Small film crews and survey firms need a steady aerial picture from a mirrorless camera that they already own. They buy from a dealer's catalogue, travel by car and set up in a field without tools. They need a folding six-rotor camera aircraft, 900 mm class, with a three-axis stabilised camera mount. It flies in dry weather, 0 to 40 °C, often from dusty ground. The operator turns the camera freely while the pilot flies, and no part of the aircraft may enter a level shot.

The camera is given: 0.6 kg with its 35 mm lens, 127 mm wide and 85 mm high over the finder, with a 1/4-20 UNC tripod thread and an accessory shoe. Crews already have chargers for six-cell lithium packs.

The maker builds light electromechanical equipment. It stocks no carbon-fibre laminate and cannot wind motors.

| Need | Target or limit |
|---|---|
| Yearly volume | 1,500 |
| Circle through the rotor centres | 900 mm |
| Supply; power in hover | 22.2 V; 1,000 W |
| Take-off mass with camera | at most 8 kg |
| Hover, with 20% of charge left | at least 10 min |
| Full thrust | at least 1.5 times take-off weight |
| Clear view all round in flight | to 20° above level |
| Camera pan | endless |
| Camera tilt | 40° up to 110° down |
| Camera roll | 30° each way |
| Pan and tilt speed | at least 100°/s |
| Landing load | twice take-off weight |
| Ground clearance under a level camera | at least 50 mm |
| Packed width, arms folded by hand | at most 650 mm |

## Design

## What the air and the ground ask

I plan for 7.0 kg: 3.3 kg of airframe, 0.2 kg of flight control, 1.4 kg of gimbal, 0.6 kg of camera and 1.5 kg of battery. Each rotor then lifts 7.0 × 9.81 / 6 = 11.4 N in hover. I size the arms for 25 N a rotor, which leaves room for gusts. A landing at twice the weight puts 69 N on each of two legs.

## Six rotors on a 900 mm circle

Neighbouring rotors stand 450 mm apart, or 447 mm where two lean towards each other. There a 406 mm propeller leaves 41 mm between tips. A 432 mm one would leave only 15 mm for flexing arms. A 381 mm one needs more power, since power at a given thrust rises as the diameter falls: the rotors alone would take 45 A × 22.2 V = 999 W, which leaves nothing for the electronics. At 406 mm they should take 999 × 381/406 = 937 W.

The arms rise 7°, which carries the blades farther above the camera's view. Each rotor also leans 3° sideways, so that part of its thrust adds to its yaw torque. Jigged rivet holes in the tubes set that lean.

The motors are bought 41 mm outrunner sets, 400 rpm/V, built into our own turned bases and caps. In hover I expect about 122 W at the shaft and 3,600 rpm, or 0.32 N m, against 0.35 N m rated. Thrust follows torque, so the 0.5 N m peak gives about 18 N, or 1.55 times the weight.

## Arms that thrust holds shut

Arms could fold up or down. If they fold up, the latch must hold the thrust: 25 N at 320 mm is 8 N m. I fold them down about an M4 bolt at the foot of each hinge bracket. Thrust then presses the root's flange against the bracket with roughly 265 N, and the latch carries only the arm's weight, about 20 N. A quarter turn by hand shuts its hook. A peg in an arc slot limits the turn, and a ball plunger clicks at both ends.

The arm is a 22 × 1 mm tube. At the socket's mouth it sees 25 N × 280 mm = 7 N m, and with a section modulus of 331 mm³ that is 21 MPa. The root's rivets enter from the sides, on the neutral axis.

The tubes, the hub's plates and the battery tray are phenolic laminate, which the shop can saw and rout. It is soft, and its strength isn't shown yet: the 21 MPa has to be compared with the supplier's bending strength, less an allowance for fatigue. With a modulus of 7 GPa the arm gives about 3.5 N/mm, so it bends 3 mm in hover and, with 0.25 kg at its end, rings near 19 Hz.

Roots, pods and latches are moulded in glass-filled nylon, which combines sockets, ribs and stops in one piece. That asks for draft and thin, even walls. Nylon creeps under screw heads, so brass sleeves take the motor screws' preload.

## Legs that leave the picture

Fixed legs would enter the picture whenever the camera pans to the side. These swing up 80°, to 13° above level. The lowest thing in view is then the far end of a skid, about 25° above the lens.

On landing, 69 N acts 118 mm outboard of the leg's pivot, which makes 8.1 N m. The retract servo stalls at 2 N m, so it must not carry this. A 15 mm crank and two links hold the leg. When it is down, the crank lies 6° past dead centre on a pin through both cheeks, and the load of about 390 N goes into the cheeks. The crank has its own shaft and bushes, and a spring helps the lift.

## A camera that turns about its own weight

Geared drives bring backlash into the picture. I use three direct drives with frameless motors, 0.2 N m rated and 0.3 N m peak, each on two 17 × 26 × 5 mm bearings. This works only if nothing hangs off centre, so each axis passes through the mass centre of what it turns, and the camera slides 2 mm each way for trim. The pan drive turns about 1.5 kg at a radius of 70 mm, or 0.007 kg m². At 0.2 N m it reaches 130°/s in under 0.1 s.

Endless pan needs a slip ring, which sits in the hollow pan shaft. Roll and tilt have pin stops 4° past their ranges. Each angle sensor reads an eight-pole ring, whose field cancels before it reaches the compass about 215 mm above the pan ring. Four pole pairs in the ring and seven in the motor share no factor, so the driver can find the whole angle at power-up.

Twelve hollow silicone balls carry the gimbal. A headed pin at each corner catches it if they let go.

## Balance on two rails

Two 12 mm rails, 155 mm apart, carry the gimbal and the battery tray. The gimbal and camera, 2.0 kg, hang 44 mm ahead of the centre. The 1.5 kg battery sits 51 mm behind it, and with the boxes under its tray it balances them. The tray's clamps can slide a few millimetres on the rails to suit another load.

## How the families are made

Hinge brackets, leg sockets and skid tees start as extrusions, because their sections are constant, and are milled back. Rail clamps, leg cheeks and the gimbal's flat covers are laser-cut, so their outlines are flat and only bores and threads need a second step. Gimbal links with wire channels are milled. Yokes are stamped, since 18,000 a year will carry a die. The pods' heat sinks are die-cast with drafted fins. Stators, magnet rings, bearings, servos, slip ring, battery and boxed flight electronics are bought.

## Wires across the folds

The battery feeds a power board between the plates through AWG8 leads with anti-spark plugs. Each arm's lead is tied to the floor and gripped by a rubber grommet in the root, with slack between for the fold. Another 45 mm of slack in the tube lets the speed controller be soldered outside its pod. The satellite receiver and compass stand on a folding mast, about 100 mm above the top plate and away from the heavy currents.

## Building and mending

The bottom plate takes brackets, posts and power board first, then the finished undercarriage. Arms come complete with motor and propeller and hang on one bolt each. The top plate, latches and mast close the hub. The gimbal and camera follow, then legs and battery. A damaged arm comes off with its bolt, a cable tie on the bottom plate, and two supply wires and a plug, which are reached under the centre lid and terminal cover.

## Check against the brief

- Volume, 1,500: the processes suit it; not costed.
- Rotor circle: met, 900 mm at the blades.
- Supply and power: 22.2 V met by a six-cell pack, which suits the crews' chargers through an AS150 lead; power to be tested, since the rotors should take 937 W and leave 63 W for the electronics.
- Mass: met, 7.0 kg.
- Camera fit: met; its 127 mm go into a cradle 130 mm wide inside, and the bridge meets the shoe 85 mm up.
- Hover: 12 Ah × 0.8 / 45 A = 12.8 min at the full 1,000 W, to be tested, also at 0 °C, where the pack gives less.
- Full thrust: about 1.55 times weight, to be tested.
- Clear view: met in level flight, 25° with the legs fully up; missed when the aircraft leans more than about 5°. A filming mode, not in the model yet, is to cap the pilot's lean there, but let the flight controller lean farther by itself to brake or to hold its place in a gust; the speed and wind that keep the view clear have to be tested. The miss stays open: shorter skids or a lower gimbal must give more room, or the buyer must be asked to take that speed and wind as a limit.
- Pan, tilt and roll: met; endless, 50° up to 140° down, and 40° each way.
- Pan and tilt speed: drives set for 130°/s, to be tested.
- Landing load: to be tested by drops. The strut sees 21 MPa at its socket. The 16 × 1 mm skid sees more, since it rests on its end cushions: 34 N × 197 mm / 166 mm³ = about 40 MPa beside its tee. If one end lands first, that doubles to about 80 MPa, and the strut's stress rises to about 45 MPa. Both tubes have to be checked against the laminate's strength before release, and made thicker if they fall short.
- Ground clearance: met, about 68 mm.
- Packed width: met, about 565 mm over the side arms' rotors, with the blades laid along the arms.
- Setting up without tools: met for arms, blades, battery and camera. Two M3 screws hold the bridge over the camera, and plain ones would need a key, so these are knurled thumb screws. Their 8 mm heads pass the tilt bar with about 1 mm to spare at the upper end stop.
- Heat and dust: to be tested, since the motors' hover torque of 0.32 N m is close to the 0.35 N m rated. Bearing shields are the motors' only seals, and the rotor motors have open vents.

The arms' softness is the main weakness. A 19 Hz arm may disturb both flight control and picture, and carbon tubes of the same size would be several times stiffer. I would not release the aircraft before that is settled in flight tests. The gimbal has no brakes, so the camera swings freely with the power off. There is no wired stop: the pilot stops the rotors by radio and then pulls the battery plugs. If the radio fails on the ground, that means reaching under turning blades, so the flight controller must be set to stop the rotors by itself when the signal is lost there, a setting that the model still lacks. It is to take the aircraft to be on the ground once thrust has been under half the weight, and the height steady, for two seconds; in the air it would be falling. Hands depend on this stop, so it has to be tested before release.

design.py (build123d, millimetres) builds the pieces and their assembly, and ends with product, the parts list, where each made piece names the folder of its shop programs. Its other words: bodies: what moves as one, the first standing still; joins: how the copies of a body hold; joints: a tree, each at 0 in the pose drawn; stops: copies that meet at the end of a range; loops: pins that close a linkage; followers: pushed along until they touch; springs: their two ends; order: each copy with the way it comes from, and how far; show: about six seconds of the product at work; stands: false if it is held, hung or bolted down; yearly: how many are made in a year; spec: the ratings, loads, sizes and flows of such a product; drives: what moves each axis; tools: tool points with their payload; balances: it walks, flies, swims or balances; harnesses: wires and cables with their ends, holds and runs, cut to length. Part 1 of 4:

FILE: design.py
"""Folding camera hexacopter, 900 mm class, with retracting legs and a three-axis gimbal. The nose is +x."""

from contextlib import contextmanager
from functools import cache
from math import acos, asin, atan2, cos, degrees, exp, hypot, pi, radians, sin, sqrt, tan

from build123d import *


# Holes: threads are drawn at their major diameter. Screws in metal without a lock nut go in with medium thread locker, except the thumb screws, which crews undo by hand.
M2, M25, M3, M4 = 2, 2.5, 3, 4
CLEAR = {M2: 2.2, M25: 2.7, M3: 3.2, M4: 4.2}
TAPPING_PILOT = 1.8
RIVET_D, RIVET_HOLE, RIVET_GRIP = 3, 3.1, 3.1
BOND, SOCKET_BOND = 0.1, 0.25  # on the diameter of a bonded tube: in a machined bore, and at the seat of a moulded socket
STRETCH = 0.4  # of a rubber cap on its tube
LEAD_IN = 0.3
DRAFT, SOCKET_DRAFT, CORE_DRAFT = 1, 0.8, 0.6
SHUT_OFF = 4  # the lean of edges at which a mould's cavity shuts on its core
INSIDE_R = 1  # half a wall, in the inside corners of the nylon mouldings
STOP_PIN_D, WAVE_T = 3, 0.6  # ISO 8752 spring pins; wave washers as fitted

# Centre frame
ARMS = [30 + 60 * k for k in range(6)]
PLATE_T, FLOOR_Z, FRAME_H = 2, 292.5, 38
UNDER_Z, ROOF_Z = FLOOR_Z - PLATE_T, FLOOR_Z + FRAME_H + PLATE_T
PLATE_R = 135
PLATE_EDGE = [(104, -38, 20), (121, -25, 10), (PLATE_R, -17, 3), (PLATE_R, 17, 3), (121, 25, 10), (104, 38, 20)]
ROOF_WINDOW = [(57, -19, 6), (84, -37, 6), (92, 0, 60), (84, 37, 6), (57, 19, 6)]
ROOF_OPENING = 74
LID_W, LID_CORNER, LID_SCREW_R = 96, 34, 43
LID_WINDOW_R, LID_WINDOW_D = 26, 20
LID_SCREWS = [(LID_SCREW_R, 0), (0, LID_SCREW_R), (-LID_SCREW_R, 0), (0, -LID_SCREW_R)]
PRESS_NUT_HOLE, PRESS_NUT_D, PRESS_NUT_H = 4.2, 5.6, 1.5  # M3 broaching nuts under the lid screws
FLOOR_WINDOWS = [(-40, -72), (40, -72)]  # cable ways
FLOOR_WINDOW_D = 16
ARM_TIE, REAR_TIES, TIE_SPAN = (85, -5), [(-92, -22)], 8  # pairs of holes for cable ties
POST_R, POST_D, POST_TAP = 75, 5.5, 8
TAIL_X, TAIL_W, TAIL_T, TAIL_ARCH, TAIL_TAB_Y, TAIL_TAB_W = -100, 80, 1, (64, 14), 36, 2.8  # the panel behind the status light
LOUVRE_Y, LOUVRE_Z, LOUVRE_L, LOUVRE_W, LOUVRE_PITCH, LOUVRE_SLANT = 24, 25, 13, 2, 5, 15
BRACKET_L, BRACKET_W, BRACKET_SIDE, BRACKET_DECK = 20, 29, 2, 4
LUG_R, LUG_W, LUG_OUT = 4.5, 5, 5
BRACKET_TOP_SCREWS = [(-10, -10), (-10, 10)]
BRACKET_FOOT_SCREWS = [(-7, -7), (-7, 7), (-16, 0)]
PIVOT_R, PIVOT_Z = PLATE_R + LUG_OUT, FLOOR_Z + LUG_R

# Latch
LATCH_R, LATCH_H, LATCH_UNDER, LATCH_FLOOR, LATCH_WALL = 124, 12, 3.4, 2, 1.6
LATCH_PLAN = [(-19, -3.5, 3), (0, -5.6, 20), (17.5, -5.6, 3), (17.5, 5.6, 3), (0, 5.6, 20), (-19, 3.5, 3)]
LATCH_POCKETS, LATCH_TAIL_POCKET = [(-12, -8.8), (-7.8, -4.8), (-3.8, 3.8), (4.8, 9.8), (10.8, 17)], (-18, -13)
SKIRT_X, SKIRT_D, SKIRT_H = 10.5, 15, 2.5
CATCH_R, CATCH_PLAY, HOOK_T, HOOK_W, HOOK_LEAD = 13.8, 0.05, 3.4, 9, 1.2
CATCH_AT = (0, -1.2)  # hook and lug are eccentric to the pivot: the hook enters with 0.7 of play and draws the arm up to its stop
LATCH_BOSS_D, LATCH_FOOT_R, LATCH_FOOT_D, LATCH_TURN = 7, 15.7, 6.2, 90
PEG_R, PEG_ANGLE, PEG_D, PEG_DOWN, PEG_SLOT, PEG_SLACK = 7, 159, 3, 1.6, 3.2, 1.2  # a peg in an arc slot ends the turn both ways
PLUNGER_D, PLUNGER_L, PLUNGER_UP, BALL_D, DETENT_D = 4, 5, 0.1, 3, 2.2  # a ball in the tail clicks into the top plate, shut and open
SHOULDER_D = 4
LATCH_SCREW, LINK_SCREW, BLADE_SCREW = (8, 4, 7, 2), (10, 7, 7, 3), (8, 6, 6.5, 1.4)  # M3 shoulder screws: shoulder, thread, head across and high

# Arm: x along the tube from the pivot
RISE, LEAN, FOLD, SIDE_FOLD = 7, 3, 90, 84  # the two side arms come to rest on the lowered legs
TUBE_D, TUBE_WALL, TUBE_UP, MOTOR_X = 22, 1, 18, 320
SOCKET_D, ROOT_L, ROOT_WALL, ROOT_RIVET_X, ROOT_CABLE_D = 26, 38, 2.5, 20, 16
KNUCKLE_W = BRACKET_W - 2 * LUG_W - 0.4
ROOT_FLANGE = [(KNUCKLE_W / 2 - 0.2, 2.6), (KNUCKLE_W / 2 - 0.2, 6), (14.5, 6, 1), (14.5, 32, 3), (7, 34.5, 2), (5, 38.5, 1.5)]
ROOT_POCKET = (-12, 12, 7.5, 29.5, 5)  # cores the flange out round the grommet
ROOT_RIB, HEEL_W, HEEL_DROP = 2.2, 6, 12
ROOT_CAP_D, ROOT_CAP_T, ROOT_CAP_BORE = 19, 2, 6.2
HEEL_X = (LUG_R + PLATE_T) * sin(radians(FOLD - RISE)) - LUG_OUT * cos(radians(FOLD - RISE))

# Pod: origin where the motor's axis crosses the tube's
POD_D, POD_WALL, POD_TOP, POD_LOW, POD_DECK = 54, 2, 9, -11, 2.5
POD_MOUTH, POD_SEAT, POD_RIVET_X, POD_CABLE_D = -53, -28, -42, 12.5
POD_BOSS_R, POD_BOSS_D, POD_CLIP_D = 20, 4.6, 10
POD_NOSE_X, POD_NOSE_D, POD_NOSE_H = 24.5, 8, 9
LIMITER_D, LIMITER_HEAD_D, LIMITER_HEAD_T = 4.5, 7, 1.5  # flanged sleeves take the motor screws' preload off the nylon
LIMITER_PINCH = 0.05  # their flanges squeeze the deck before their ends meet the motor, drawn as tightened
LIMITER_L = POD_DECK - LIMITER_PINCH
TUBE_L = MOTOR_X + POD_SEAT - ROOT_WALL
SINK_D, SINK_T, SINK_STAND, SINK_HOLE, GATE_FLAT, DIE_DRAFT = 49.4, 1.5, 2, 2.6, 0.3, 6
FIN_L, FIN_T, FIN_H, FIN_PITCH, FINS = 27, 1.8, 2.5, 4.4, 7
PAD_X, PAD_L, PAD_W, PAD_T = 3, 15, 22, 1  # heat pad under the transistors, drawn as squeezed
ESC_D, ESC_T, ESC_Z = 47, 1.6, POD_LOW + SINK_T + SINK_STAND
LAMP_X, LAMP_D, LAMP_RIM, LAMP_WALL = -18, 6, 8, 1
PHASE_X, PHASE_PITCH, PHASE_SLOT = 14.5, 5.4, 4.4
SUPPLY_PADS, PHASE_PADS = [(-13.7, 3), (-13.7, -3)], [(PHASE_X, k * PHASE_PITCH) for k in (-1, 0, 1)]

# Rotor motor: z from the pod's deck
MOTOR_PCD, YOKE_PCD = 25, 12  # four M3 on 25, the mounting of the 41 mm class
BASE_D, BASE_T, BASE_STEP_D, STATOR_BORE, BASE_BORE = 40, 4, 15, 12, 7.5
STATOR_D, STATOR_H, STATOR_Z, SLOTS, POLES, WINDING = 41, 14, 7, 24, 22, 2.2
STATOR_TOP = STATOR_Z + STATOR_H
BELL_D, IRON_BORE, MAGNET_BORE, BELL_Z, BELL_TOP = 46, 44.2, 41.6, 5.5, 23
CAP_TOP, CAP_RIM, CAP_UNDER, CAP_FLAT_D, CAP_HUB_D = 27, 24.8, 23.8, 28, 17
CAP_LOW = STATOR_TOP + WAVE_T  # a wave washer under the hub takes up the stack and preloads both bearings
VENT_R, VENT_D, VENTS = 14.5, 8, 8
SMALL_BEARING = (4, 9, 4, 5.6)  # 684: bore, outside, width, inner ring
BEARING_PRESS = 0.01
SHAFT_D, SHAFT_PRESS, SHAFT_TAIL, CLIP_D, CLIP_T = 4, 0.03, 2, 3.2, 0.6
YOKE_T, YOKE_GAP, BLADE_R, WASHER_T, GRUB_ANGLE = 2, 4.5, 23, 0.5, 45
YOKE_TOP = CAP_TOP + 2 * YOKE_T + YOKE_GAP
YOKE_QUARTER = [(BLADE_R + 5.3, 5.3, 4.8), (9, 5.3, 3), (5, 10.5, 5)]
YOKE_EDGE = [(sx * x, sy * y, r) for sx, sy in ((1, 1), (-1, 1), (-1, -1), (1, -1)) for x, y, r in YOKE_QUARTER[::sx * sy]]
YOKE_SLOT = (10, 16, 3.5)  # from, to, width
PROP_D, PROP_PITCH, BLADE_EYE_D = 406, 132, 12
BLADE_L, BLADE_T, BLADE_EDGE = PROP_D / 2 - BLADE_R, YOKE_GAP - 2 * WASHER_T, 0.7
CHORD_ROOT, CHORD_WIDE, CHORD_TIP, BLADE_FLARE, TIP_T = 10, 43, 14, 29, 1.4
BLADE_STATIONS = [2.5, 8, 14, 20, 26, 32, 39, 47, 58, 75, 94, 115, 137, 159, BLADE_L]
BLADE_PROFILE = [(0, 0), (0.1, 0.65), (0.35, 1), (0.7, 0.62), (1, 0)]  # shares of chord and thickness
PROP_ANGLES = [-20, 10, -14, 120, 10, -15]
BLADE_SWING = (-130, 130)

# Power board and flight electronics
PDB_D, PDB_T, PDB_STAND = 104, 2, 5
PDB_TOP = FLOOR_Z + PDB_STAND + PDB_T
PDB_SCREWS = [(47 * cos(radians(a)), 47 * sin(radians(a))) for a in (0, 105, 156, 225, 285)]
COVER_D, COVER_H, COVER_WALL, COVER_NOTCH = 68, 20, 1.6, (16, 13)
TERMINAL_R, BATTERY_PADS, FOAM_W, FOAM_T = 23, [(-39, 7), (-39, -7)], 36, 2
CONTROLLER, INERTIAL, POWER_MODULE = (39, 54, 14.9), (41.3, 30.5, 26.3), (27.6, 39.5, 9.8)
STATUS_LIGHT, GIMBAL_BOX, TRANSMITTER = (7.9, 30, 30), (34.1, 64.2, 19.5), (42, 26, 18)

# Mast and aerials
MAST_X, MAST_D, MAST_L, MAST_FOLD = 17, 4, 82, 83
FOOT_L, FOOT_W, FOOT_T, FOOT_SCREW_Y, FORK_W, FORK_H, MAST_PIVOT = 12, 28, 2.5, 10.5, 13, 16, 8
KNUCKLE_SQ, KNUCKLE_L, MAST_SEAT, FORK_PLAY, HEAD_WAY_D = 7, 16, 10, 0.3, 5.7
PLATFORM_D, PLATFORM_H, PLATFORM_T, PLATFORM_NECK = 26, 16, 1.5, 7
GPS_D, GPS_H = 46, 9
BOOT_AT, BOOT_WAY, BOOT_D, BOOT_L = (16.5, 0, 1.5), (0.6, 0, -0.8), 6, 6
WHIP_AT, WHIP_L, WHIP_LEAN = (-8, -60), 121, 24

# Rails and what they carry: x outboard and y up from the rail's axis
RAIL_D, RAIL_Y, RAIL_Z, RAIL_FROM, RAIL_TO = 12, 77.5, FLOOR_Z - 72, -124, 128  # 12 mm payload rails, 155 apart
RAIL_BORE, RAIL_DROP, SLIT = RAIL_D + 0.05, UNDER_Z - RAIL_Z, 1.5
RAIL_CAP_D, RAIL_CAP_L, RAIL_CAP_END, RAIL_LEAD = 15, 7, 2, 0.5
HANGER_X, HANGER_T, HANGER_SCREWS = 72, 10, (-17, 3)
HANGER_EDGE = [(-9, -16, 1), (6, -16, 1), (6, -8, 1), (9, -5, 2), (9, RAIL_DROP, 1), (-22, RAIL_DROP, 1), (-22, RAIL_DROP - 9, 5), (-9, 8, 10)]
HANGER_WINDOW = [(-5.5, 11, 2), (5.5, 11, 2), (5.5, RAIL_DROP - 9, 2), (-18, RAIL_DROP - 9, 2)]
HANGER_PINCH = -11.5
CLAMP_W, CLAMP_H, CLAMP_T, CLAMP_SCREW = 25, 18, 8, 9.5
TRAY_Z, TRAY_FROM, TRAY_TO, TRAY_W, TRAY_CLAMPS, TRAY_EAR = RAIL_Z + CLAMP_H / 2, -116, 14, 120, (-100, -45), 14
BATTERY, BATTERY_X = (128, 104, 50), -51
GRIPS, GRIP_L, GRIP_W, GRIP_T = (-92, -7), 24, 90, 1  # rubber pads under the pack
BUFFER_D, BUFFER_H, BUFFER_STUD, BUFFER_Y = 10, 10, 6, 44  # two rubber buffers stop the pack 7 short of the pan cap
BUFFERS = [(BATTERY_X + (BATTERY[0] + BUFFER_D) / 2, side * BUFFER_Y) for side in (1, -1)]
STRAPS, STRAP_W, STRAP_T = (-62, -8), 20, 1.2

# Retracts and legs
LEG_PIVOT, SERVO_AT, SPRING_AT = (22.5, 4), (34.5, 50), (54, 34)
CHEEK_T, CHEEK_GAP, CHEEK_SCREWS = 6, 27.3, (-3, 24)
CHEEK_EDGE = [(-10, -10, 9), (27, -5, 8), (59, 30, 6), (59, RAIL_DROP - 6, 3), (32, RAIL_DROP - 6, 3.5), (29, RAIL_DROP, 1), (-10, RAIL_DROP, 1)]
CHEEK_WINDOWS = [[(-4, 11, 4), (30, 13, 4), (42, 29, 3.5), (30, 34, 6), (-4, 34, 4)], [(6, 40, 3), (24, 40, 3), (24, 60, 3), (6, 60, 3)]]
SERVO_L, SERVO_W, SERVO_EARS, SERVO_EAR_T, SERVO_UP, SERVO_DOWN, SERVO_AXIS = 40.4, 20, 54.5, 2.5, 7.5, 29.2, 10.1
SERVO_MID = SERVO_AXIS - SERVO_L / 2
SERVO_HOLES = [(SERVO_MID + x, y) for x in (-24.75, 24.75) for y in (-5, 5)]  # standard servo, 49.5 x 10
SERVO_STAND, SERVO_SEAMS, SPLINE_TOP, SPLINE_IN, SPLINE_ROOT_D = 10, (-5, -24), 11.5, 3, 5.2  # 25-tooth servo spline
CRANK, CRANK_W, LINK, LINK_W, LINK_T, LINK_PLAY, OVER_CENTRE = 15, 8, 35.6, 8, 2.5, 0.25, 6
# The crank has its own shaft, with a bush in each cheek: the servo gives it torque and takes none of the landing load
AXLE_D, AXLE_PLAY, CRANK_EYE_D, CROSS_PIN_D, STOP_ALONG = 9, 0.04, 16, 2, 9.5
AXLE_BUSH = (8, 10, 4.5, 15, 1)  # bore, outside, length under the flange, flange across and thick
CHEEK_FACE, AXLE_SHOULDER = CHEEK_GAP / 2 + CHEEK_T, CHEEK_GAP / 2 - AXLE_BUSH[4] - 0.15
AXLE_END, AXLE_SOCKET = CHEEK_FACE + SERVO_STAND - SPLINE_TOP + SPLINE_IN, SPLINE_IN + 1
LEG_L, LEG_SPLAY, LEG_SWING, LEG_RAISED, LEG_BORE = 302, 23, 80, 1, M4 + 0.05
RING_D, RING_BORE, RING_LUG, RING_LUG_W, RING_PINCH, EAR_W, EAR_OUT = 27, TUBE_D + 0.05, 21, 9.5, 17, 4, 23
EAR_AT = (12, 19)  # along and across the leg
LEG_SOCKET_FROM, LEG_SOCKET_TO, STRUT_FROM, STRUT_TO, PINCH_L = -6, 40, -4, LEG_L - 3, 12
COLLAR_AT, COLLAR_L = 130, 8
TEE_FROM, TEE_TO = -32, 11
SKID_D, SKID_L, CUSHION_D, CUSHION_L, CUSHION_END = 16, 450, 30, 28, 5
CUSHION_NOSE_D, CUSHION_NECK_D, CUSHION_BAND = 26, 24, (-23, -7)
SPRING_D, SPRING_WIRE, HOOK_GROOVE_D, HOOK_GROOVE_W = 7, 0.7, 4.3, 1.5

# Gimbal: x along the lens, y to the left, origin where the roll and tilt axes cross
GIMBAL_X, GIMBAL_Z, PAN = 44, RAIL_Z - 173, 53
FRAME_Z, MOUNT_T, DAMPER_X, SKIN_T = 132, 3, 70, 1
DAMPERS = [(11, 0), (-11, 8), (-11, -8)]
DAMPER_D, DAMPER_H, DAMPER_NECK, DAMPER_LIP, DAMPER_LIP_T, DAMPER_BORE = 14, 12, 8, 11, 1.5, 5
DAMPER_WALL = 1.3  # hollow balls
DAMPER_PAD = [(21, 0, 7), (5, 16, 8), (-19, 16, 7), (-19, -16, 7), (5, -16, 8)]
CATCH_PIN_D, CATCH_HEAD_D, CATCH_HEAD_T, CATCH_GAP = 4.5, 11, 2, 3.5  # at each corner a headed pin hangs free through the frame, and catches it if the dampers let go
CATCH_PIN_L = DAMPER_H + MOUNT_T + CATCH_GAP
DAMPER_DROP = RAIL_Z - (GIMBAL_Z + FRAME_Z + 2 * MOUNT_T + DAMPER_H)
FRAME_HUB_D, FRAME_SPOKE, FRAME_TIE = 56, 11, 6
# Its drive: z from the housing's face inward
DRIVE_D, HOUSING_L, DRIVE_L, DRIVE_PCD, FRONT_WALL = 48, 36, 53, 39, 6
BIG_BEARING = (17, 26, 5, 19.9)  # 6803
BEARING_LIP_D, ABUT_D = 23, 19.5
TORQUER_D, TORQUER_H, TORQUER_Z, TORQUER_GAP_D, TORQUER_BORE, TORQUER_END = 45, 14, 11, 31, 22, 4
WINDING_ROOM, SHIELD_D, SHIELD_Z, SHIELD_SCREWS = 42.6, 45.5, 30, (90, 210, 330)
FLANGE_D, FLANGE_OUT, FLANGE_PCD, FLANGE_GAP, PILOT_L, HOLLOW_D, SPINDLE_END = 30, 6, 24, 0.5, 1.5, 13, 41.5
NUT_D, NUT_SLOT, NUT_BODY, ENCODER, SENSOR_R = 24, (3.2, 1.2), 1.5, (20, 30, 4), 15.9
# The encoder ring's poles cancel short of the compass. At power-up the driver pulls the rotor onto a pole:
# the two counts of pole pairs share no factor, so the ring's reading there tells the angle in the whole turn
ENCODER_POLES, TORQUER_POLES = 8, 14
DRIVER_D, DRIVER_T, DRIVER_STAND, DRIVER_HOLE, DRIVER_POST_R, DRIVER_POSTS = 43.5, 1.2, 7, 14, 18.5, (60, 180, 300)
DRIVER_Z, LEAD_R, LEAD_ANGLE, LEAD_D = HOUSING_L + DRIVER_STAND, 18, 240, 6
CAP_WALL, CAP_NOTCH = 1.5, (13, 14)
SLIP_RING_D, SLIP_FLANGE_D, SLIP_FLANGE_T, SLIP_PCD, SLIP_ROTOR_D, SLIP_ROTOR_Z = 12.4, 24, 2, 18, 5, 20  # 12.4 mm capsule with its flange
BUSH_L, GROMMET_BORE = 6, 4
# Its links. Each axis passes through the mass centre of what it turns
POST_X, DROP_TUBE_D, DROP_SOCKET_D, DROP_FROM, DROP_TO, DROP_RIVET = -93, 18, 22, 35, 93.5, 7
CRANK_L, CRANK_BAR_W, CRANK_HUB_D, CRANK_TOP, CRANK_H, CRANK_STEP, CRANK_BEND = 68, 24, 32, 117, 14, 13, (-24, -52)
CRANK_SOCKET_Z, CRANK_WAY, WAY_W = 83, 7.3, 6.5
CRANK_COVER_SCREWS = [(x, CRANK_TOP - CRANK_H + 3 - drop) for x, drop in ((0, 0), (-20, 0), (-56, CRANK_STEP))]
ROLL_X, TILT_Y = -78, 53  # the housings' faces
ROLL_RANGE, TILT_RANGE, OVERRUN = (-40, 40), (-140, 50), 4
END_R, END_EAR_W, END_PIN_L, ROLL_PIN_ANGLE = 27.5, 6, 12, -17  # a pin in each link meets an end stop just past its range
END_EAR_OFF = OVERRUN + 2 * degrees(asin((END_EAR_W + STOP_PIN_D) / 4 / END_R))
BLOCK_LOW, BLOCK_NOSE, BLOCK_TOP, BLOCK_BOX, BLOCK_W = 24.5, 37, 50, (-133, -104), 34
BLOCK_SCREWS = [(-7.5, 31), (7.5, 31)]
BAR_T, BAR_H, BAR_WAY, BAR_SCREW_Z = 8, 24, 5.5, 8
BAR_X, BAR_Y = ROLL_X + FLANGE_OUT, TILT_Y - MOUNT_T
TILT_PIN_ANGLE = 180 - degrees(asin((BAR_H + STOP_PIN_D) / 2 / END_R)) - TILT_RANGE[1] - OVERRUN  # upward, the tilt bar's edge is the stop
ROLL_COVER_SCREWS, TILT_COVER_SCREWS, TILT_COVER_END = [(38, -7.5), (38, 7.5)], [(-44, -7.5), (-44, 7.5)], -38
CRADLE_W, CRADLE_T = 142, 6
CRADLE_LEFT = TILT_Y - FLANGE_OUT - CRADLE_T
CRADLE_RIGHT = CRADLE_LEFT - CRADLE_W + 2 * CRADLE_T
SEAT_BACK, SEAT_FRONT, SEAT_TOP, SEAT_T, SEAT_POCKET, SEAT_WAY_X = -20, 14, -32, 11, 8, 2
SEAT_LOW = SEAT_TOP - SEAT_T
SEAT_SCREWS = [(x, SEAT_TOP - SEAT_T / 2) for x in (-14, 10)]
CAMERA_W, CAMERA_H, CAMERA_BACK, CAMERA_FRONT, FINDER_TOP = 127, 68, -24, 8, SEAT_TOP + 85
LENS_Y, LENS_Z, LENS_D, LENS_END = CRADLE_LEFT - 53, SEAT_TOP + 34, 62, 46
SEAT_LID_SCREWS = [(-7, CRADLE_LEFT - 6), (10, LENS_Y - 3), (-7, CRADLE_RIGHT + 5)]
GYRO_AT, GYRO_BOARD, GYRO_ROOM = (-3, LENS_Y - 40), (24, 32, 1.2), (28, 54)
GYRO_SCREWS = [(-8.5, 12.5), (-8.5, -12.5)]
GYRO_LEDGE, GYRO_PAD, GYRO_RELIEF = 3, 5, 0.5  # the board lies on its ends and round its screws; its vias and tracks stand clear of the metal
BRIDGE_X, BRIDGE_W, BRIDGE_SCREWS = -7, 12, (FINDER_TOP - 14, FINDER_TOP - 15)
BRIDGE_FLOAT, BRIDGE_LEAD = 1, 0.4  # the bridge's screws lie in slots: it lifts to let the camera in and settles on the shoe
TRIPOD_X, TRIPOD_D, TRIPOD_HOLE, TRIPOD_RECESS, TRIPOD_SINK = -10, 6.35, 6.6, 10, 4  # 1/4-20 UNC
TRIM = 2  # the camera slides so far each way, to balance a filter or hood
CONVERTER = (28, 13, 42)

X, Y, Z = Vector(1, 0, 0), Vector(0, 1, 0), Vector(0, 0, 1)
STANDING = (Align.CENTER, Align.CENTER, Align.MIN)


def polar(r, angle, *z):
    return (r * cos(radians(angle)), r * sin(radians(angle)), *z)


def square(pcd):
    """Four places on a pitch circle."""
    return [polar(pcd / 2, 45 + 90 * k) for k in range(4)]


def across(y):
    """The x-z plane at y; it faces -y."""
    return Plane.XZ.offset(-y)


def outline(corners, plane=Plane.XY):
    """A sketch through corners (x, y) or (x, y, radius)."""
    turn = sum(a[0] * b[1] - b[0] * a[1] for a, b in zip(corners, [*corners[1:], corners[0]]))
    with BuildSketch(plane) as sketch:
        Polygon(*[c[:2] for c in corners[::1 if turn > 0 else -1]], align=None)
        for x, y, radius in (c for c in corners if len(c) > 2):
            fillet(sketch.vertices().sort_by_distance((x, y, 0))[0], radius)
    return sketch.sketch


def panel(x0, x1, y0, y1, radius=0, plane=Plane.XY):
    """A sketch of a rectangle between its edges."""
    return outline([(x, y, radius) if radius else (x, y) for x, y in ((x0, y0), (x1, y0), (x1, y1), (x0, y1))], plane)


def disc(d, at=(0, 0), plane=Plane.XY):
    with BuildSketch(plane) as sketch:
        with Locations(at):
            Circle(d / 2)
    return sketch.sketch


def slot(start, end, width, plane=Plane.XY):
    """A sketch of a slot between the centres of its ends."""
    with BuildSketch(plane) as sketch:
        SlotCenterPoint((Vector(start) + Vector(end)) / 2, end, width)
    return sketch.sketch


def turned(*steps):
    """The half section of a round piece, from (diameter, z) or (diameter, z, radius)."""
    return outline([(d / 2, *rest) for d, *rest in steps], Plane.XZ)


def holes(mouths, way, d, depth):
    """Drills the piece being built from each mouth along way."""
    with Locations(*[Plane(mouth, z_dir=way).location for mouth in mouths]):
        Cylinder(d / 2, depth, align=STANDING, mode=Mode.SUBTRACT)


def tube(d, bore, length):
    with BuildPart() as piece:
        Cylinder(d / 2, length, align=STANDING)
        Hole(bore / 2)
    return piece.part


def flanged(bore, outside, length, flange_d, flange_t):
    """A sleeve that hangs from its flange, which lies on z = 0."""
    with BuildPart() as piece:
        revolve(turned((bore, flange_t), (flange_d, flange_t), (flange_d, 0), (outside, 0), (outside, LEAD_IN - length), (outside - 2 * LEAD_IN, -length), (bore, -length)))
    return piece.part


def post(length):
    with BuildPart() as piece:
        Cylinder(POST_D / 2, length, align=STANDING)
        chamfer(piece.edges().filter_by(GeomType.CIRCLE), LEAD_IN)
        holes([(0, 0, 0)], Z, M25, POST_TAP)
        holes([(0, 0, length)], -Z, M25, POST_TAP)
    return piece.part


# ---------------------------------------------------------------- centre frame

def on_arms(spots):
    """Places given along one arm, repeated on all six."""
    return [(x * cos(radians(a)) - y * sin(radians(a)), x * sin(radians(a)) + y * cos(radians(a)), *rest) for a in ARMS for x, y, *rest in spots]


ROOF_SCREWS = on_arms([(POST_R, 0), *[(PLATE_R + x, y) for x, y in BRACKET_TOP_SCREWS]])
FLOOR_SCREWS = [(0, 0), *on_arms([(POST_R, 0), *[(PLATE_R + x, y) for x, y in BRACKET_FOOT_SCREWS]])]
CHEEK_X = (CHEEK_GAP + CHEEK_T) / 2
CARRIER_SCREWS = [(sx * x, sy * (RAIL_Y + y)) for x, ys in ((HANGER_X, HANGER_SCREWS), (CHEEK_X, CHEEK_SCREWS)) for y in ys for sx in (1, -1) for sy in (1, -1)]
TAIL_TABS = [(TAIL_X + TAIL_T / 2, side * TAIL_TAB_Y) for side in (1, -1)]


def make_top_plate():
    peg_way = CenterArc((0, 0), PEG_R, PEG_ANGLE + PEG_SLACK, LATCH_TURN - 2 * PEG_SLACK)
    with BuildPart() as plate:
        extrude(outline(on_arms(PLATE_EDGE)), PLATE_T)
        for a in ARMS:
            extrude(outline(ROOF_WINDOW, Plane.XY.rotated((0, 0, a + 30))), PLATE_T, mode=Mode.SUBTRACT)
        Hole(ROOF_OPENING / 2)
        holes(ROOF_SCREWS, Z, CLEAR[M25], PLATE_T)
        holes(LID_SCREWS, Z, PRESS_NUT_HOLE, PLATE_T)
        holes(TAIL_TABS, Z, CLEAR[M3], PLATE_T)
        holes(on_arms([(LATCH_R, 0)]), Z, SHOULDER_D + 0.1, PLATE_T)
        holes(on_arms([(LATCH_R - LATCH_FOOT_R, 0), (LATCH_R, -LATCH_FOOT_R)]), Z, DETENT_D, PLATE_T)
        with BuildSketch():
            with PolarLocations(LATCH_R, len(ARMS), ARMS[0]):
                SlotArc(peg_way, PEG_SLOT)
        extrude(amount=PLATE_T, mode=Mode.SUBTRACT)
    return plate.part


def make_centre_lid():
    with BuildPart() as lid:
        with BuildSketch():
            RectangleRounded(LID_W, LID_W, LID_CORNER)
            with Locations(*[polar(LID_WINDOW_R, a) for a in (75, 145, 215, 285)]):
                Circle(LID_WINDOW_D / 2, mode=Mode.SUBTRACT)
        extrude(amount=PLATE_T)
        holes(LID_SCREWS + [(MAST_X, FOOT_SCREW_Y), (MAST_X, -FOOT_SCREW_Y)], Z, CLEAR[M3], PLATE_T)
    return lid.part


def tie_holes(ties):
    return [(x, y + side * TIE_SPAN / 2) for x, y in ties for side in (1, -1)]


def make_bottom_plate():
    with BuildPart() as plate:
        extrude(outline(on_arms(PLATE_EDGE)), PLATE_T)
        holes(FLOOR_WINDOWS, Z, FLOOR_WINDOW_D, PLATE_T)
        holes(FLOOR_SCREWS, Z, CLEAR[M25], PLATE_T)
        holes(CARRIER_SCREWS + PDB_SCREWS + TAIL_TABS + on_arms(tie_holes([ARM_TIE])) + tie_holes(REAR_TIES), Z, CLEAR[M3], PLATE_T)
    return plate.part


def make_tail_panel():
    """Its four tabs stand in the two plates; the battery leads pass under its arch."""
    wide, high = TAIL_ARCH
    with BuildPart() as piece:
        with BuildSketch(Plane.YZ):
            with Locations((0, FRAME_H / 2)):
                Rectangle(TAIL_W, FRAME_H)
                with GridLocations(2 * TAIL_TAB_Y, 0, 2, 1):
                    Rectangle(TAIL_TAB_W, FRAME_H + 2 * PLATE_T)
            for side in (1, -1):
                with Locations((side * LOUVRE_Y, LOUVRE_Z)), GridLocations(0, LOUVRE_PITCH, 1, 3):
                    SlotOverall(LOUVRE_L, LOUVRE_W, rotation=side * LOUVRE_SLANT, mode=Mode.SUBTRACT)
        extrude(amount=TAIL_T)
        extrude(panel(-wide / 2, wide / 2, -high, high, 4, Plane.YZ), TAIL_T, mode=Mode.SUBTRACT)
    return piece.part


def bracket_section():
    """The hinge bracket's extrusion: a box with thick corners for the lugs."""
    side, lug, top = BRACKET_W / 2 - BRACKET_SIDE, BRACKET_W / 2 - LUG_W, FRAME_H - BRACKET_DECK
    half = [(lug, BRACKET_DECK, 1), (lug, 2 * LUG_R + 1, 1), (side, 2 * LUG_R + 4, 1), (side, top, 1)]
    return panel(-BRACKET_W / 2, BRACKET_W / 2, 0, FRAME_H) - outline(half + [(-y, z, r) for y, z, r in half[::-1]])


def make_hinge_bracket():
    section = Plane.YZ * bracket_section()
    with BuildPart() as bracket:
        extrude(section, BRACKET_L, dir=-X)
        for y in (BRACKET_W / 2, LUG_W - BRACKET_W / 2):
            extrude(panel(0, LUG_OUT, 0, 2 * LUG_R, plane=across(y)), LUG_W)
            extrude(disc(2 * LUG_R, (LUG_OUT, LUG_R), across(y)), LUG_W)
        holes([(LUG_OUT, BRACKET_W / 2, LUG_R)], -Y, M4 + 0.1, BRACKET_W)
        holes([(x, y, FRAME_H) for x, y in BRACKET_TOP_SCREWS], -Z, M25, BRACKET_DECK)
        holes([(LATCH_R - PLATE_R, 0, FRAME_H)], -Z, M3, BRACKET_DECK)
        holes(BRACKET_FOOT_SCREWS, Z, M25, BRACKET_DECK)
    return bracket.part


def make_frame_post():
    return post(FRAME_H)


def make_cover_post():
    return post(PDB_TOP - FLOOR_Z + COVER_H)


def make_latch():
    under, top, tail = Plane.XY.offset(LATCH_UNDER), Plane.XY.offset(LATCH_H), (-LATCH_FOOT_R, 0)
    with BuildSketch(under) as hook:
        with Locations(CATCH_AT):
            Circle(CATCH_R + CATCH_PLAY + HOOK_T)
            Circle(CATCH_R + CATCH_PLAY, mode=Mode.SUBTRACT)
        Rectangle(2 * CATCH_R, HOOK_W, align=(Align.MIN, Align.CENTER), mode=Mode.INTERSECT)
        fillet([corner for corner in hook.vertices() if abs(corner.Y) > HOOK_W / 4], HOOK_LEAD)
    hollow = offset(outline(LATCH_PLAN), -LATCH_WALL)
    depths = {**dict.fromkeys(LATCH_POCKETS, LATCH_H - LATCH_UNDER - LATCH_FLOOR), LATCH_TAIL_POCKET: LATCH_H - PLUNGER_L - LATCH_FLOOR}
    pockets = [(top * (hollow & panel(*span, -HOOK_W, HOOK_W)), depth) for span, depth in depths.items()]
    with BuildPart() as latch:
        extrude(outline(LATCH_PLAN, under), LATCH_H - LATCH_UNDER, taper=DRAFT)
        extrude(disc(SKIRT_D, (SKIRT_X, 0), under), SKIRT_H, taper=15)
        for pocket, depth in pockets:
            extrude(pocket, depth, dir=-Z, taper=DRAFT, mode=Mode.SUBTRACT)
        for foot, drop in ((hook.sketch, 0), (disc(LATCH_BOSS_D, plane=under), 0), (disc(LATCH_FOOT_D, tail, under), -PLUNGER_UP), (disc(PEG_D, polar(PEG_R, PEG_ANGLE), under), PEG_DOWN)):
            extrude(foot, LATCH_UNDER + drop, dir=-Z, taper=DRAFT)
        Hole(CLEAR[SHOULDER_D] / 2)
        holes([tail], Z, PLUNGER_D - 0.04, PLUNGER_UP + PLUNGER_L)
    return latch.part


def notch(width, height, plane):
    """A sketch of a cable notch in a moulded rim, with its draft."""
    mouth = width / 2 + (height + 1) * tan(radians(SHUT_OFF))
    return outline([(-mouth, -1), (mouth, -1), (width / 2, height, 1.5), (-width / 2, height, 1.5)], plane)


def cup(d, height, wall, edge):
    """The half section of a moulded cap that stands on its rim."""
    lean = 2 * height * tan(radians(DRAFT))
    return turned((d, 0), (d - lean, height, edge), (0, height), (0, height - wall), (d - 2 * wall - lean, height - wall, edge - wall), (d - 2 * wall, 0))


def make_terminal_cover():
    with BuildPart() as cover:
        revolve(cup(COVER_D, COVER_H + COVER_WALL, COVER_WALL, 3))
        for a in ARMS:
            extrude(notch(*COVER_NOTCH, Plane.YZ.rotated((0, 0, a))), COVER_D, mode=Mode.SUBTRACT)
        Hole(CLEAR[M25] / 2)
    return cover.part


def make_foam_pad():
    with BuildPart() as pad:
        extrude(panel(-FOAM_W / 2, FOAM_W / 2, -FOAM_W / 2, FOAM_W / 2, 3), FOAM_T)
    return pad.part


def make_power_board():
    with BuildPart() as board:
        extrude(disc(PDB_D), PDB_T)
        Hole(POST_D / 2 + 1.25)
        holes(PDB_SCREWS, Z, CLEAR[M3], PDB_T)
        holes(BATTERY_PADS, Z, 4.4, PDB_T)
    return board.part


# ---------------------------------------------------------------- arm

def root_pocket():
    with BuildPart() as pocket:
        extrude(panel(*ROOT_POCKET, Plane.YZ), LUG_OUT, dir=-X, taper=-DRAFT)
        fillet(pocket.edges().group_by(Axis.X)[-1], INSIDE_R)
    return pocket.part


def make_arm_root():
    level = Rot(0, RISE, 0)  # the centre frame, seen from the arm
    stop_face = Plane(level * Plane.YZ.offset(-LUG_OUT).location)
    flange = outline(ROOT_FLANGE + [(-y, *rest) for y, *rest in ROOT_FLANGE[::-1]], Plane.YZ)
    hook_way = level * Pos(LATCH_R - PIVOT_R, 0, ROOF_Z - PIVOT_Z - 0.3) * (disc(3 * CATCH_R, CATCH_AT) - disc(2 * CATCH_R, CATCH_AT))
    socket_d = SOCKET_D + 2 * ROOT_RIVET_X * tan(radians(SOCKET_DRAFT))
    side = ROOT_FLANGE[0][0] - 0.2
    belly, slope, pocket = TUBE_UP - SOCKET_D / 2, tan(radians(SHUT_OFF)), root_pocket()
    with BuildPart() as root:
        for y in (side - ROOT_RIB, -side):
            extrude(panel(y, y + ROOT_RIB, -LUG_R, TUBE_UP - 6, plane=Plane.YZ), ROOT_L - 1, taper=CORE_DRAFT)
        extrude(outline([(0, 0.3 - LUG_R), (ROOT_L, belly + 1), (ROOT_L, -HEEL_DROP), (0, -HEEL_DROP)], Plane.XZ), SOCKET_D, both=True, mode=Mode.SUBTRACT)
        extrude(panel(-HEEL_W / 2, HEEL_W / 2, -HEEL_DROP, belly + 2, plane=Plane.YZ), ROOT_L - 7, taper=CORE_DRAFT)
        for scrap in ([(-1, slope - LUG_R), (HEEL_X, -LUG_R - HEEL_X * slope), (HEEL_X, -HEEL_DROP - 1), (-1, -HEEL_DROP - 1)],
                      [(HEEL_X + 4, -HEEL_DROP - 1), (HEEL_X + 15, -1), (ROOT_L - 7, belly + 1), (ROOT_L - 7, -HEEL_DROP - 1)]):
            extrude(outline(scrap, Plane.XZ), HEEL_W, both=True, mode=Mode.SUBTRACT)
        extrude(disc(socket_d, (0, TUBE_UP), Plane.YZ), ROOT_L, taper=SOCKET_DRAFT)
        fillet([edge for edge in root.edges(Select.NEW) if edge.length > ROOT_L / 2 and abs(edge.center().Y) < side - ROOT_RIB / 2], INSIDE_R)  # the gullies between the ribs
        extrude(flange, ROOT_WALL, taper=DRAFT)
        fillet([edge for edge in root.edges(Select.NEW) if edge.center().Z > TUBE_UP / 2], INSIDE_R)  # the socket's foot
        extrude(flange, LUG_OUT, dir=-X, taper=DRAFT)
        split(bisect_by=stop_face)
        add(pocket, mode=Mode.SUBTRACT)
        Cylinder(LUG_R, KNUCKLE_W, rotation=(90, 0, 0))
        extrude(disc(TUBE_D + SOCKET_BOND, (0, TUBE_UP), Plane.YZ.offset(ROOT_WALL)), ROOT_L, taper=-CORE_DRAFT, mode=Mode.SUBTRACT)
        extrude(hook_way, LATCH_H, mode=Mode.SUBTRACT)
        holes([(0, 0, TUBE_UP)], X, ROOT_CABLE_D, ROOT_WALL)
        holes([(0, SOCKET_D, 0)], -Y, CLEAR[M4], 2 * SOCKET_D)
        holes([(ROOT_RIVET_X, SOCKET_D, TUBE_UP)], -Y, RIVET_HOLE, 2 * SOCKET_D)
    return root.part


def make_root_cap():
    """A rubber grommet that grips the arm's lead, so that the fold does not pull on the pod."""
    plug = ROOT_CABLE_D + STRETCH / 2
    with BuildPart() as cap:
        revolve(turned((ROOT_CAP_BORE, ROOT_CAP_T, 1.2), (ROOT_CAP_D - 0.3, ROOT_CAP_T, 1), (ROOT_CAP_D, 0), (plug, 0), (plug, -ROOT_WALL, 0.5), (ROOT_CAP_BORE, -ROOT_WALL)))
    return cap.part


def arm_tube(lean):
    """The pod's rivet holes set the motor's sideways lean."""
    with BuildPart() as piece:
        extrude(disc(TUBE_D, plane=Plane.YZ), TUBE_L)
        holes([(0, 0, 0)], X, TUBE_D - 2 * TUBE_WALL, TUBE_L)
        for x, way in ((ROOT_RIVET_X, Y), (MOTOR_X + POD_RIVET_X, Z.rotate(Axis.X, lean))):
            holes([X * (x - ROOT_WALL) - way * TUBE_D], way, RIVET_HOLE, 2 * TUBE_D)
    return piece.part


def make_arm_tube_ccw():
    return arm_tube(LEAN)


def make_arm_tube_cw():
    return arm_tube(-LEAN)


POD_BOSSES = [polar(POD_BOSS_R, a) for a in (0, 120, 240)]


def pod_room():
    """The half section of the pod's hollow."""
    d, top = POD_D - 2 * POD_WALL, POD_TOP - POD_DECK
    return turned((0, POD_LOW - 3), (d + 2, POD_LOW - 3), (d, POD_LOW), (d - 2 * (top - POD_LOW) * tan(radians(DRAFT)), top, INSIDE_R), (0, top))


def make_motor_pod():
    lean, ceiling = 2 * tan(radians(2 * DRAFT)), POD_TOP - POD_DECK
    with BuildPart() as pod:
        revolve(turned((0, POD_LOW), (POD_D + POD_LOW * lean, POD_LOW), (POD_D, 0), (POD_D - POD_TOP * lean, POD_TOP, 1.5), (0, POD_TOP)))
        revolve(outline([(POD_MOUTH, 0), (POD_MOUTH, SOCKET_D / 2), (POD_SEAT + 1, SOCKET_D / 2), (POD_SEAT + 8, POD_TOP - 1), (POD_SEAT + 8, 0)], Plane.XZ), Axis.X)
        extrude(disc(POD_NOSE_D, (POD_NOSE_X, 0)), POD_NOSE_H, dir=-Z, taper=2 * DRAFT)
        revolve(pod_room(), mode=Mode.SUBTRACT)
        extrude(disc(BASE_D + 1, plane=Plane.XY.offset(POD_TOP)), BASE_T, taper=-30, mode=Mode.SUBTRACT)
        for spot in POD_BOSSES:
            extrude(disc(POD_BOSS_D, spot, Plane.XY.offset(ESC_Z + ESC_T)), ceiling - ESC_Z - ESC_T, taper=-CORE_DRAFT)
            extrude(disc(TAPPING_PILOT, spot, Plane.XY.offset(ESC_Z + ESC_T)), 9, taper=CORE_DRAFT, mode=Mode.SUBTRACT)
        extrude(disc(TUBE_D + SOCKET_BOND, plane=Plane.YZ.offset(POD_SEAT)), POD_SEAT - POD_MOUTH, dir=-X, taper=-CORE_DRAFT, mode=Mode.SUBTRACT)
        extrude(disc(POD_CABLE_D, plane=Plane.YZ.offset(POD_SEAT)), 6, taper=DRAFT, mode=Mode.SUBTRACT)
        holes([(POD_RIVET_X, 0, -SOCKET_D)], Z, RIVET_HOLE, 2 * SOCKET_D)
        holes([(*spot, ceiling) for spot in square(MOTOR_PCD)], Z, LIMITER_D + 0.1, POD_DECK)
        holes([(0, 0, ceiling)], Z, POD_CLIP_D, POD_DECK)
        with BuildSketch(Plane.XY.offset(ceiling)):
            with Locations((PHASE_X, 0)):
                SlotCenterToCenter(2 * PHASE_PITCH, PHASE_SLOT, rotation=90)
        extrude(amount=POD_DECK, mode=Mode.SUBTRACT)
    return pod.part


def make_limiter():
    return flanged(CLEAR[M3], LIMITER_D, LIMITER_L, LIMITER_HEAD_D, LIMITER_HEAD_T)


def make_heat_sink():
    inside = Plane.XY.offset(SINK_T)
    with BuildPart() as sink:
        extrude(disc(SINK_D), SINK_T, taper=DIE_DRAFT)
        split(bisect_by=across(SINK_D / 2 - GATE_FLAT))
        extrude(panel(PAD_X - PAD_L / 2, PAD_X + PAD_L / 2, -PAD_W / 2, PAD_W / 2, 2, inside), SINK_STAND - PAD_T, taper=DIE_DRAFT)
        for spot in POD_BOSSES:
            extrude(disc(POD_BOSS_D + 1.4, spot, inside), SINK_STAND, taper=DIE_DRAFT)
            extrude(disc(SINK_HOLE, spot), SINK_T + SINK_STAND, taper=-DIE_DRAFT, mode=Mode.SUBTRACT)
        with BuildSketch():
            with Locations((2, 0)), GridLocations(0, FIN_PITCH, 1, FINS):
                SlotOverall(FIN_L, FIN_T)
        extrude(amount=FIN_H, dir=-Z, taper=DIE_DRAFT)
        extrude(disc(LAMP_D + BOND, (LAMP_X, 0)), SINK_T, taper=-DIE_DRAFT, mode=Mode.SUBTRACT)
    return sink.part


def make_heat_pad():
    with BuildPart() as pad:
        extrude(panel(-PAD_L / 2, PAD_L / 2, -PAD_W / 2, PAD_W / 2, 2), PAD_T)
    return pad.part


def make_lamp_lens():
    tip, bore = -SINK_T - FIN_H, LAMP_D - 2 * LAMP_WALL
    with BuildPart() as lens:
        revolve(turned((LAMP_RIM, 0), (LAMP_D, 0), (LAMP_D - 0.3, tip, 2.2), (0, tip), (0, tip + LAMP_WALL), (bore - 0.3, tip + LAMP_WALL, 1.2), (bore, LAMP_WALL), (LAMP_RIM - 0.1, LAMP_WALL)))
    return lens.part


def make_speed_controller():
    with BuildPart() as board:
        extrude(disc(ESC_D), ESC_T)
        holes(POD_BOSSES, Z, 2.4, ESC_T)
        holes(SUPPLY_PADS, Z, 2.15, ESC_T)
        holes(PHASE_PADS, Z, 1.75, ESC_T)
    return board.part


def make_motor_base():
    seat, width = SMALL_BEARING[1] - BEARING_PRESS, SMALL_BEARING[2]
    stem, c = STATOR_BORE - 0.04, LEAD_IN
    with BuildPart() as base:
        revolve(turned((seat + 2 * c, 0), (BASE_D, 0), (BASE_D, BASE_T - 1), (BASE_D - 2, BASE_T), (BASE_STEP_D, BASE_T), (BASE_STEP_D, STATOR_Z), (stem, STATOR_Z),
                       (stem, STATOR_TOP - c), (stem - 2 * c, STATOR_TOP), (seat + 2 * c, STATOR_TOP), (seat, STATOR_TOP - c), (seat, STATOR_TOP - width),
                       (BASE_BORE, STATOR_TOP - width), (BASE_BORE, width), (seat, width), (seat, c)))
        holes(square(MOTOR_PCD), Z, M3, BASE_T)
        with BuildSketch():
            with PolarLocations(PHASE_X, 4):
                SlotCenterToCenter(2 * PHASE_PITCH, PHASE_SLOT, rotation=90)
        extrude(amount=BASE_T, mode=Mode.SUBTRACT)
    return base.part


def make_motor_cap():
    spigot = IRON_BORE - 0.04
    with BuildPart() as cap:
        revolve(turned((SHAFT_D, CAP_LOW), (CAP_HUB_D, CAP_LOW), (CAP_HUB_D, CAP_UNDER), (MAGNET_BORE, CAP_UNDER), (MAGNET_BORE, CAP_LOW),
                       (spigot, CAP_LOW), (spigot, BELL_TOP), (BELL_D, BELL_TOP), (BELL_D, CAP_RIM), (CAP_FLAT_D, CAP_TOP), (SHAFT_D, CAP_TOP)))
        with PolarLocations(VENT_R, VENTS, 180 / VENTS):
            Hole(VENT_D / 2)
        with PolarLocations(YOKE_PCD / 2, 2, 90):
            Hole(M25 / 2)
    return cap.part


def make_motor_shaft():
    seat, pilot, groove, c = SHAFT_D + SHAFT_PRESS, SHAFT_D - 0.1, CLIP_T + 0.05, LEAD_IN
    with BuildPart() as shaft:
        revolve(turned((0, -SHAFT_TAIL), (SHAFT_D - 2 * c, -SHAFT_TAIL), (SHAFT_D, c - SHAFT_TAIL), (SHAFT_D, -groove), (CLIP_D, -groove), (CLIP_D, 0), (SHAFT_D, 0),
                       (SHAFT_D, STATOR_TOP), (seat, STATOR_TOP), (seat, CAP_TOP - c), (pilot, CAP_TOP), (pilot, YOKE_TOP - c), (pilot - 2 * c, YOKE_TOP), (0, YOKE_TOP)))
    return shaft.part


def make_yoke_spacer():
    with BuildPart() as spacer:
        Cylinder(CAP_HUB_D / 2, YOKE_GAP, align=STANDING)
        Hole(SHAFT_D / 2)
        with PolarLocations(YOKE_PCD / 2, 2, 90):
            Hole(CLEAR[M25] / 2)
        holes([(0, 0, YOKE_GAP / 2)], polar(1, GRUB_ANGLE, 0), M25, CAP_HUB_D)
    return spacer.part


def make_blade_yoke():
    start, end, width = YOKE_SLOT
    with BuildPart() as yoke:
        extrude(outline(YOKE_EDGE), YOKE_T)
        with BuildSketch():
            with PolarLocations((start + end) / 2, 2):
                SlotCenterToCenter(end - start, width)
        extrude(amount=YOKE_T, mode=Mode.SUBTRACT)
        Hole(SHAFT_D / 2)
        with PolarLocations(YOKE_PCD / 2, 2, 90):
            Hole(CLEAR[M25] / 2)
        with PolarLocations(BLADE_R, 2):
            Hole((SHOULDER_D + 0.1) / 2)
    return yoke.part


def blade_form(x):
    """Chord, thickness and angle of attack at x from the blade's bolt."""
    flare, along = 1 - exp(-(x / BLADE_FLARE) ** 3), x / BLADE_L
    chord = CHORD_ROOT + flare * (CHORD_WIDE + (CHORD_TIP - CHORD_WIDE) * along - CHORD_ROOT)
    return chord, (BLADE_T - 0.2) * (1 - along) + TIP_T * along, flare * degrees(atan2(PROP_PITCH, 2 * pi * (x + BLADE_R)))


def aerofoil(x):
    chord, thick, attack = blade_form(x)
    nose, edge, belly = chord / 2, BLADE_EDGE / 2, thick - BLADE_EDGE
    upper = 0.9 - 0.4 * exp(-(x / BLADE_FLARE) ** 3)  # the share of the thickness above the chord
    back, face = ([Vector(polar(nose - chord * s, attack)) + Y * side * (edge + belly * share * h) for s, h in BLADE_PROFILE] for side, share in ((1, upper), (-1, 1 - upper)))
    with BuildSketch(Plane.YZ.offset(x)) as section:
        with BuildLine():
            Spline(back)
            Spline(face)
            Line(back[0], face[0])
            Line(back[-1], face[-1])
        make_face()
    return section.sketch


@cache
def make_blade_ccw():
    with BuildPart() as blade:
        loft([aerofoil(x) for x in BLADE_STATIONS])
        extrude(disc(BLADE_EYE_D), BLADE_T / 2, both=True, taper=DRAFT)
        Hole(CLEAR[SHOULDER_D] / 2)
    return blade.part


def make_blade_cw():
    other = make_blade_ccw()
    with BuildPart() as blade:
        mirror(other, Plane.XZ)
    return blade.part

# ---------------------------------------------------------------- mast

def make_mast_foot():
    """The pivot screw's head passes through one cheek and clamps the knuckle against the other."""
    half = KNUCKLE_SQ / 2
    with BuildPart() as foot:
        extrude(panel(-FOOT_L / 2, FOOT_L / 2, -FOOT_W / 2, FOOT_W / 2, 4), FOOT_T)
        extrude(panel(-FOOT_L / 2, FOOT_L / 2, -FORK_W / 2, FORK_W / 2, 1.5), FORK_H)
        extrude(panel(-FOOT_L, FOOT_L, -half - FORK_PLAY, half, plane=Plane.XY.offset(MAST_PIVOT - half)), FORK_H, mode=Mode.SUBTRACT)
        holes([(0, FOOT_SCREW_Y), (0, -FOOT_SCREW_Y)], Z, CLEAR[M3], FOOT_T)
        holes([(0, FORK_W / 2, MAST_PIVOT)], -Y, CLEAR[M3], FORK_W)
        holes([(0, 0, MAST_PIVOT)], -Y, HEAD_WAY_D, FORK_W)
    return foot.part


def make_mast_knuckle():
    """Its square heel stands on the fork's floor when the mast is upright."""
    half, floor = KNUCKLE_SQ / 2, KNUCKLE_L - MAST_SEAT
    with BuildPart() as knuckle:
        extrude(outline([(-half, -half, half), (half, -half), (half, KNUCKLE_L), (-half, KNUCKLE_L)], Plane.XZ), half, both=True)
        holes([(0, half, 0)], -Y, CLEAR[M3], KNUCKLE_SQ)
        revolve(turned((0, floor - 1.25), (MAST_D + BOND, floor), (MAST_D + BOND, KNUCKLE_L), (0, KNUCKLE_L)), mode=Mode.SUBTRACT)
    return knuckle.part


def make_mast_rod():
    with BuildPart() as rod:
        Cylinder(MAST_D / 2, MAST_L, align=STANDING)
    return rod.part


def make_mast_platform():
    under = PLATFORM_H - PLATFORM_T
    with BuildPart() as platform:
        revolve(turned((0, 0), (PLATFORM_NECK - 1, 0), (PLATFORM_NECK, under - 4), (PLATFORM_NECK + 4, under), (PLATFORM_D, under), (PLATFORM_D, PLATFORM_H), (0, PLATFORM_H)))
        holes([(0, 0, 0)], Z, MAST_D + BOND, MAST_SEAT)
    return platform.part


# ---------------------------------------------------------------- rails, tray and legs

def make_rail():
    with BuildPart() as rail:
        Cylinder(RAIL_D / 2, RAIL_TO - RAIL_FROM, align=STANDING)
        chamfer(rail.edges().filter_by(GeomType.CIRCLE), RAIL_LEAD)
        Hole(RAIL_D / 2 - TUBE_WALL)
    return rail.part


def make_rail_cap():
    with BuildPart() as cap:
        revolve(turned((0, 0), (RAIL_D - STRETCH, 0), (RAIL_D - STRETCH, -RAIL_CAP_L), (RAIL_CAP_D, -RAIL_CAP_L), (RAIL_CAP_D - 0.3, RAIL_CAP_END, 3), (0, RAIL_CAP_END)))
    return cap.part


def hanger_section():
    return outline(HANGER_EDGE) - outline(HANGER_WINDOW) - disc(RAIL_BORE) - panel(-SLIT / 2, SLIT / 2, -RAIL_DROP, 0)


def make_rail_hanger():
    section = hanger_section()
    with BuildPart() as hanger:
        extrude(section, HANGER_T / 2, both=True)
        holes([(x, RAIL_DROP, 0) for x in HANGER_SCREWS], -Y, M3, 7.5)
        holes([(0, HANGER_PINCH, 0)], X, CLEAR[M3], RAIL_D)
        holes([(0, HANGER_PINCH, 0)], -X, M3, RAIL_D)
    return hanger.part


def clamp_section(drop):
    """A slit rail clamp that reaches drop below the rail; a tall one has a window."""
    section = panel(-CLAMP_W / 2, CLAMP_W / 2, -drop, CLAMP_H / 2, 1) - disc(RAIL_BORE) - panel(0, CLAMP_W, -SLIT / 2, SLIT / 2)
    return section - panel(-6.5, 6.5, 3 - drop, -CLAMP_H / 2, 2) if drop > CLAMP_H else section


def make_tray_clamp():
    section = clamp_section(CLAMP_H / 2)
    with BuildPart() as clamp:
        extrude(section, CLAMP_T / 2, both=True)
        holes([(CLAMP_SCREW, 0, 0)], Y, CLEAR[M25], CLAMP_H)
        holes([(CLAMP_SCREW, 0, 0)], -Y, M25, CLAMP_H)
        holes([(-CLAMP_SCREW, CLAMP_H / 2, 0)], -Y, M25, POST_TAP)
    return clamp.part


def make_damper_bracket():
    section = clamp_section(DAMPER_DROP)
    with BuildPart() as bracket:
        extrude(section, CLAMP_T / 2, both=True)
        holes([(CLAMP_SCREW, 0, 0)], Y, CLEAR[M25], CLAMP_H)
        holes([(CLAMP_SCREW, 0, 0)], -Y, M25, CLAMP_H / 2)
        holes([(x, -DAMPER_DROP, 0) for x in (CLAMP_SCREW, -CLAMP_SCREW)], Y, M25, POST_TAP)
    return bracket.part


def make_battery_tray():
    reach, slot_y = RAIL_Y + CLAMP_W / 2 + 1.5, BATTERY[1] / 2 + 1.7
    with BuildPart() as tray:
        with BuildSketch() as plan:
            with Locations(((TRAY_FROM + TRAY_TO) / 2, 0)):
                Rectangle(TRAY_TO - TRAY_FROM, TRAY_W)
            with Locations(*[(x, 0) for x in TRAY_CLAMPS]):
                Rectangle(TRAY_EAR, 2 * reach)
            with Locations(*BUFFERS):
                Rectangle(BUFFER_D + 2, TRAY_EAR)
            fillet(plan.vertices(), 3)
            with Locations(*[(x, y) for x in STRAPS for y in (slot_y, -slot_y)]):
                SlotCenterToCenter(STRAP_W, 3.4, mode=Mode.SUBTRACT)
            with Locations((sum(STRAPS) / 2 + 6, 0)), GridLocations(0, 44, 1, 2):
                RectangleRounded(14, 34, 5, mode=Mode.SUBTRACT)
        extrude(amount=PLATE_T)
        holes([(x, side * RAIL_Y + y) for x in TRAY_CLAMPS for side in (1, -1) for y in (CLAMP_SCREW, -CLAMP_SCREW)], Z, CLEAR[M25], PLATE_T)
        holes(BUFFERS, Z, CLEAR[M3], PLATE_T)
    return tray.part


def make_battery_pad():
    with BuildPart() as pad:
        extrude(panel(-GRIP_L / 2, GRIP_L / 2, -GRIP_W / 2, GRIP_W / 2, 3), GRIP_T)
    return pad.part


def linkage(leg):
    """With the leg so many degrees above level: the place of its ear, and the crank's angle."""
    ear = Vector(LEG_PIVOT) + Vector(EAR_AT).rotate(Axis.Z, leg)
    reach = ear - Vector(SERVO_AT)
    bend = acos(min(1, (CRANK ** 2 + reach.length ** 2 - LINK ** 2) / (2 * CRANK * reach.length)))
    return ear, degrees(atan2(reach.Y, reach.X) - bend)


EAR_PIN, CRANK_ANGLE = linkage(LEG_RAISED)
CRANK_UP = linkage(LEG_SPLAY - 90 + LEG_SWING)[1]
DEAD_LINE = linkage(LEG_SPLAY - 90)[0] - Vector(SERVO_AT)
CRANK_DOWN = degrees(atan2(DEAD_LINE.Y, DEAD_LINE.X)) + OVER_CENTRE
CRANK_PIN = Vector(SERVO_AT) + Vector(polar(CRANK, CRANK_ANGLE))
STOP_PIN = Vector(SERVO_AT) + Vector(STOP_ALONG, (CRANK_W + STOP_PIN_D) / 2).rotate(Axis.Z, CRANK_DOWN)


def make_leg_cheek():
    with BuildPart() as cheek:
        extrude(outline(CHEEK_EDGE), CHEEK_T)
        for window in CHEEK_WINDOWS:
            extrude(outline(window), CHEEK_T, mode=Mode.SUBTRACT)
        holes([SERVO_AT], Z, AXLE_BUSH[1], CHEEK_T)
        holes([(0, 0)], Z, RAIL_D + 0.1, CHEEK_T)
        holes([LEG_PIVOT], Z, LEG_BORE, CHEEK_T)
        holes([SPRING_AT], Z, CLEAR[M25], CHEEK_T)
        holes([STOP_PIN], Z, STOP_PIN_D, CHEEK_T)
        holes([Vector(SERVO_AT) + Vector(spot) for spot in SERVO_HOLES], Z, M3, CHEEK_T)
        holes([(x, RAIL_DROP, CHEEK_T / 2) for x in CHEEK_SCREWS], -Y, M3, 7.5)
    return cheek.part


def make_spring_post():
    plain, low, high = post(CHEEK_GAP), (CHEEK_GAP - HOOK_GROOVE_W) / 2, (CHEEK_GAP + HOOK_GROOVE_W) / 2
    with BuildPart() as piece:
        add(plain)
        revolve(turned((HOOK_GROOVE_D, low), (POST_D, low), (POST_D, high), (HOOK_GROOVE_D, high)), mode=Mode.SUBTRACT)
    return piece.part


def spline(grow):
    """The corners of the servo's 25-tooth spline."""
    return [polar(SPLINE_ROOT_D / 2 + 0.35 * (k % 2) + grow, 7.2 * k) for k in range(50)]
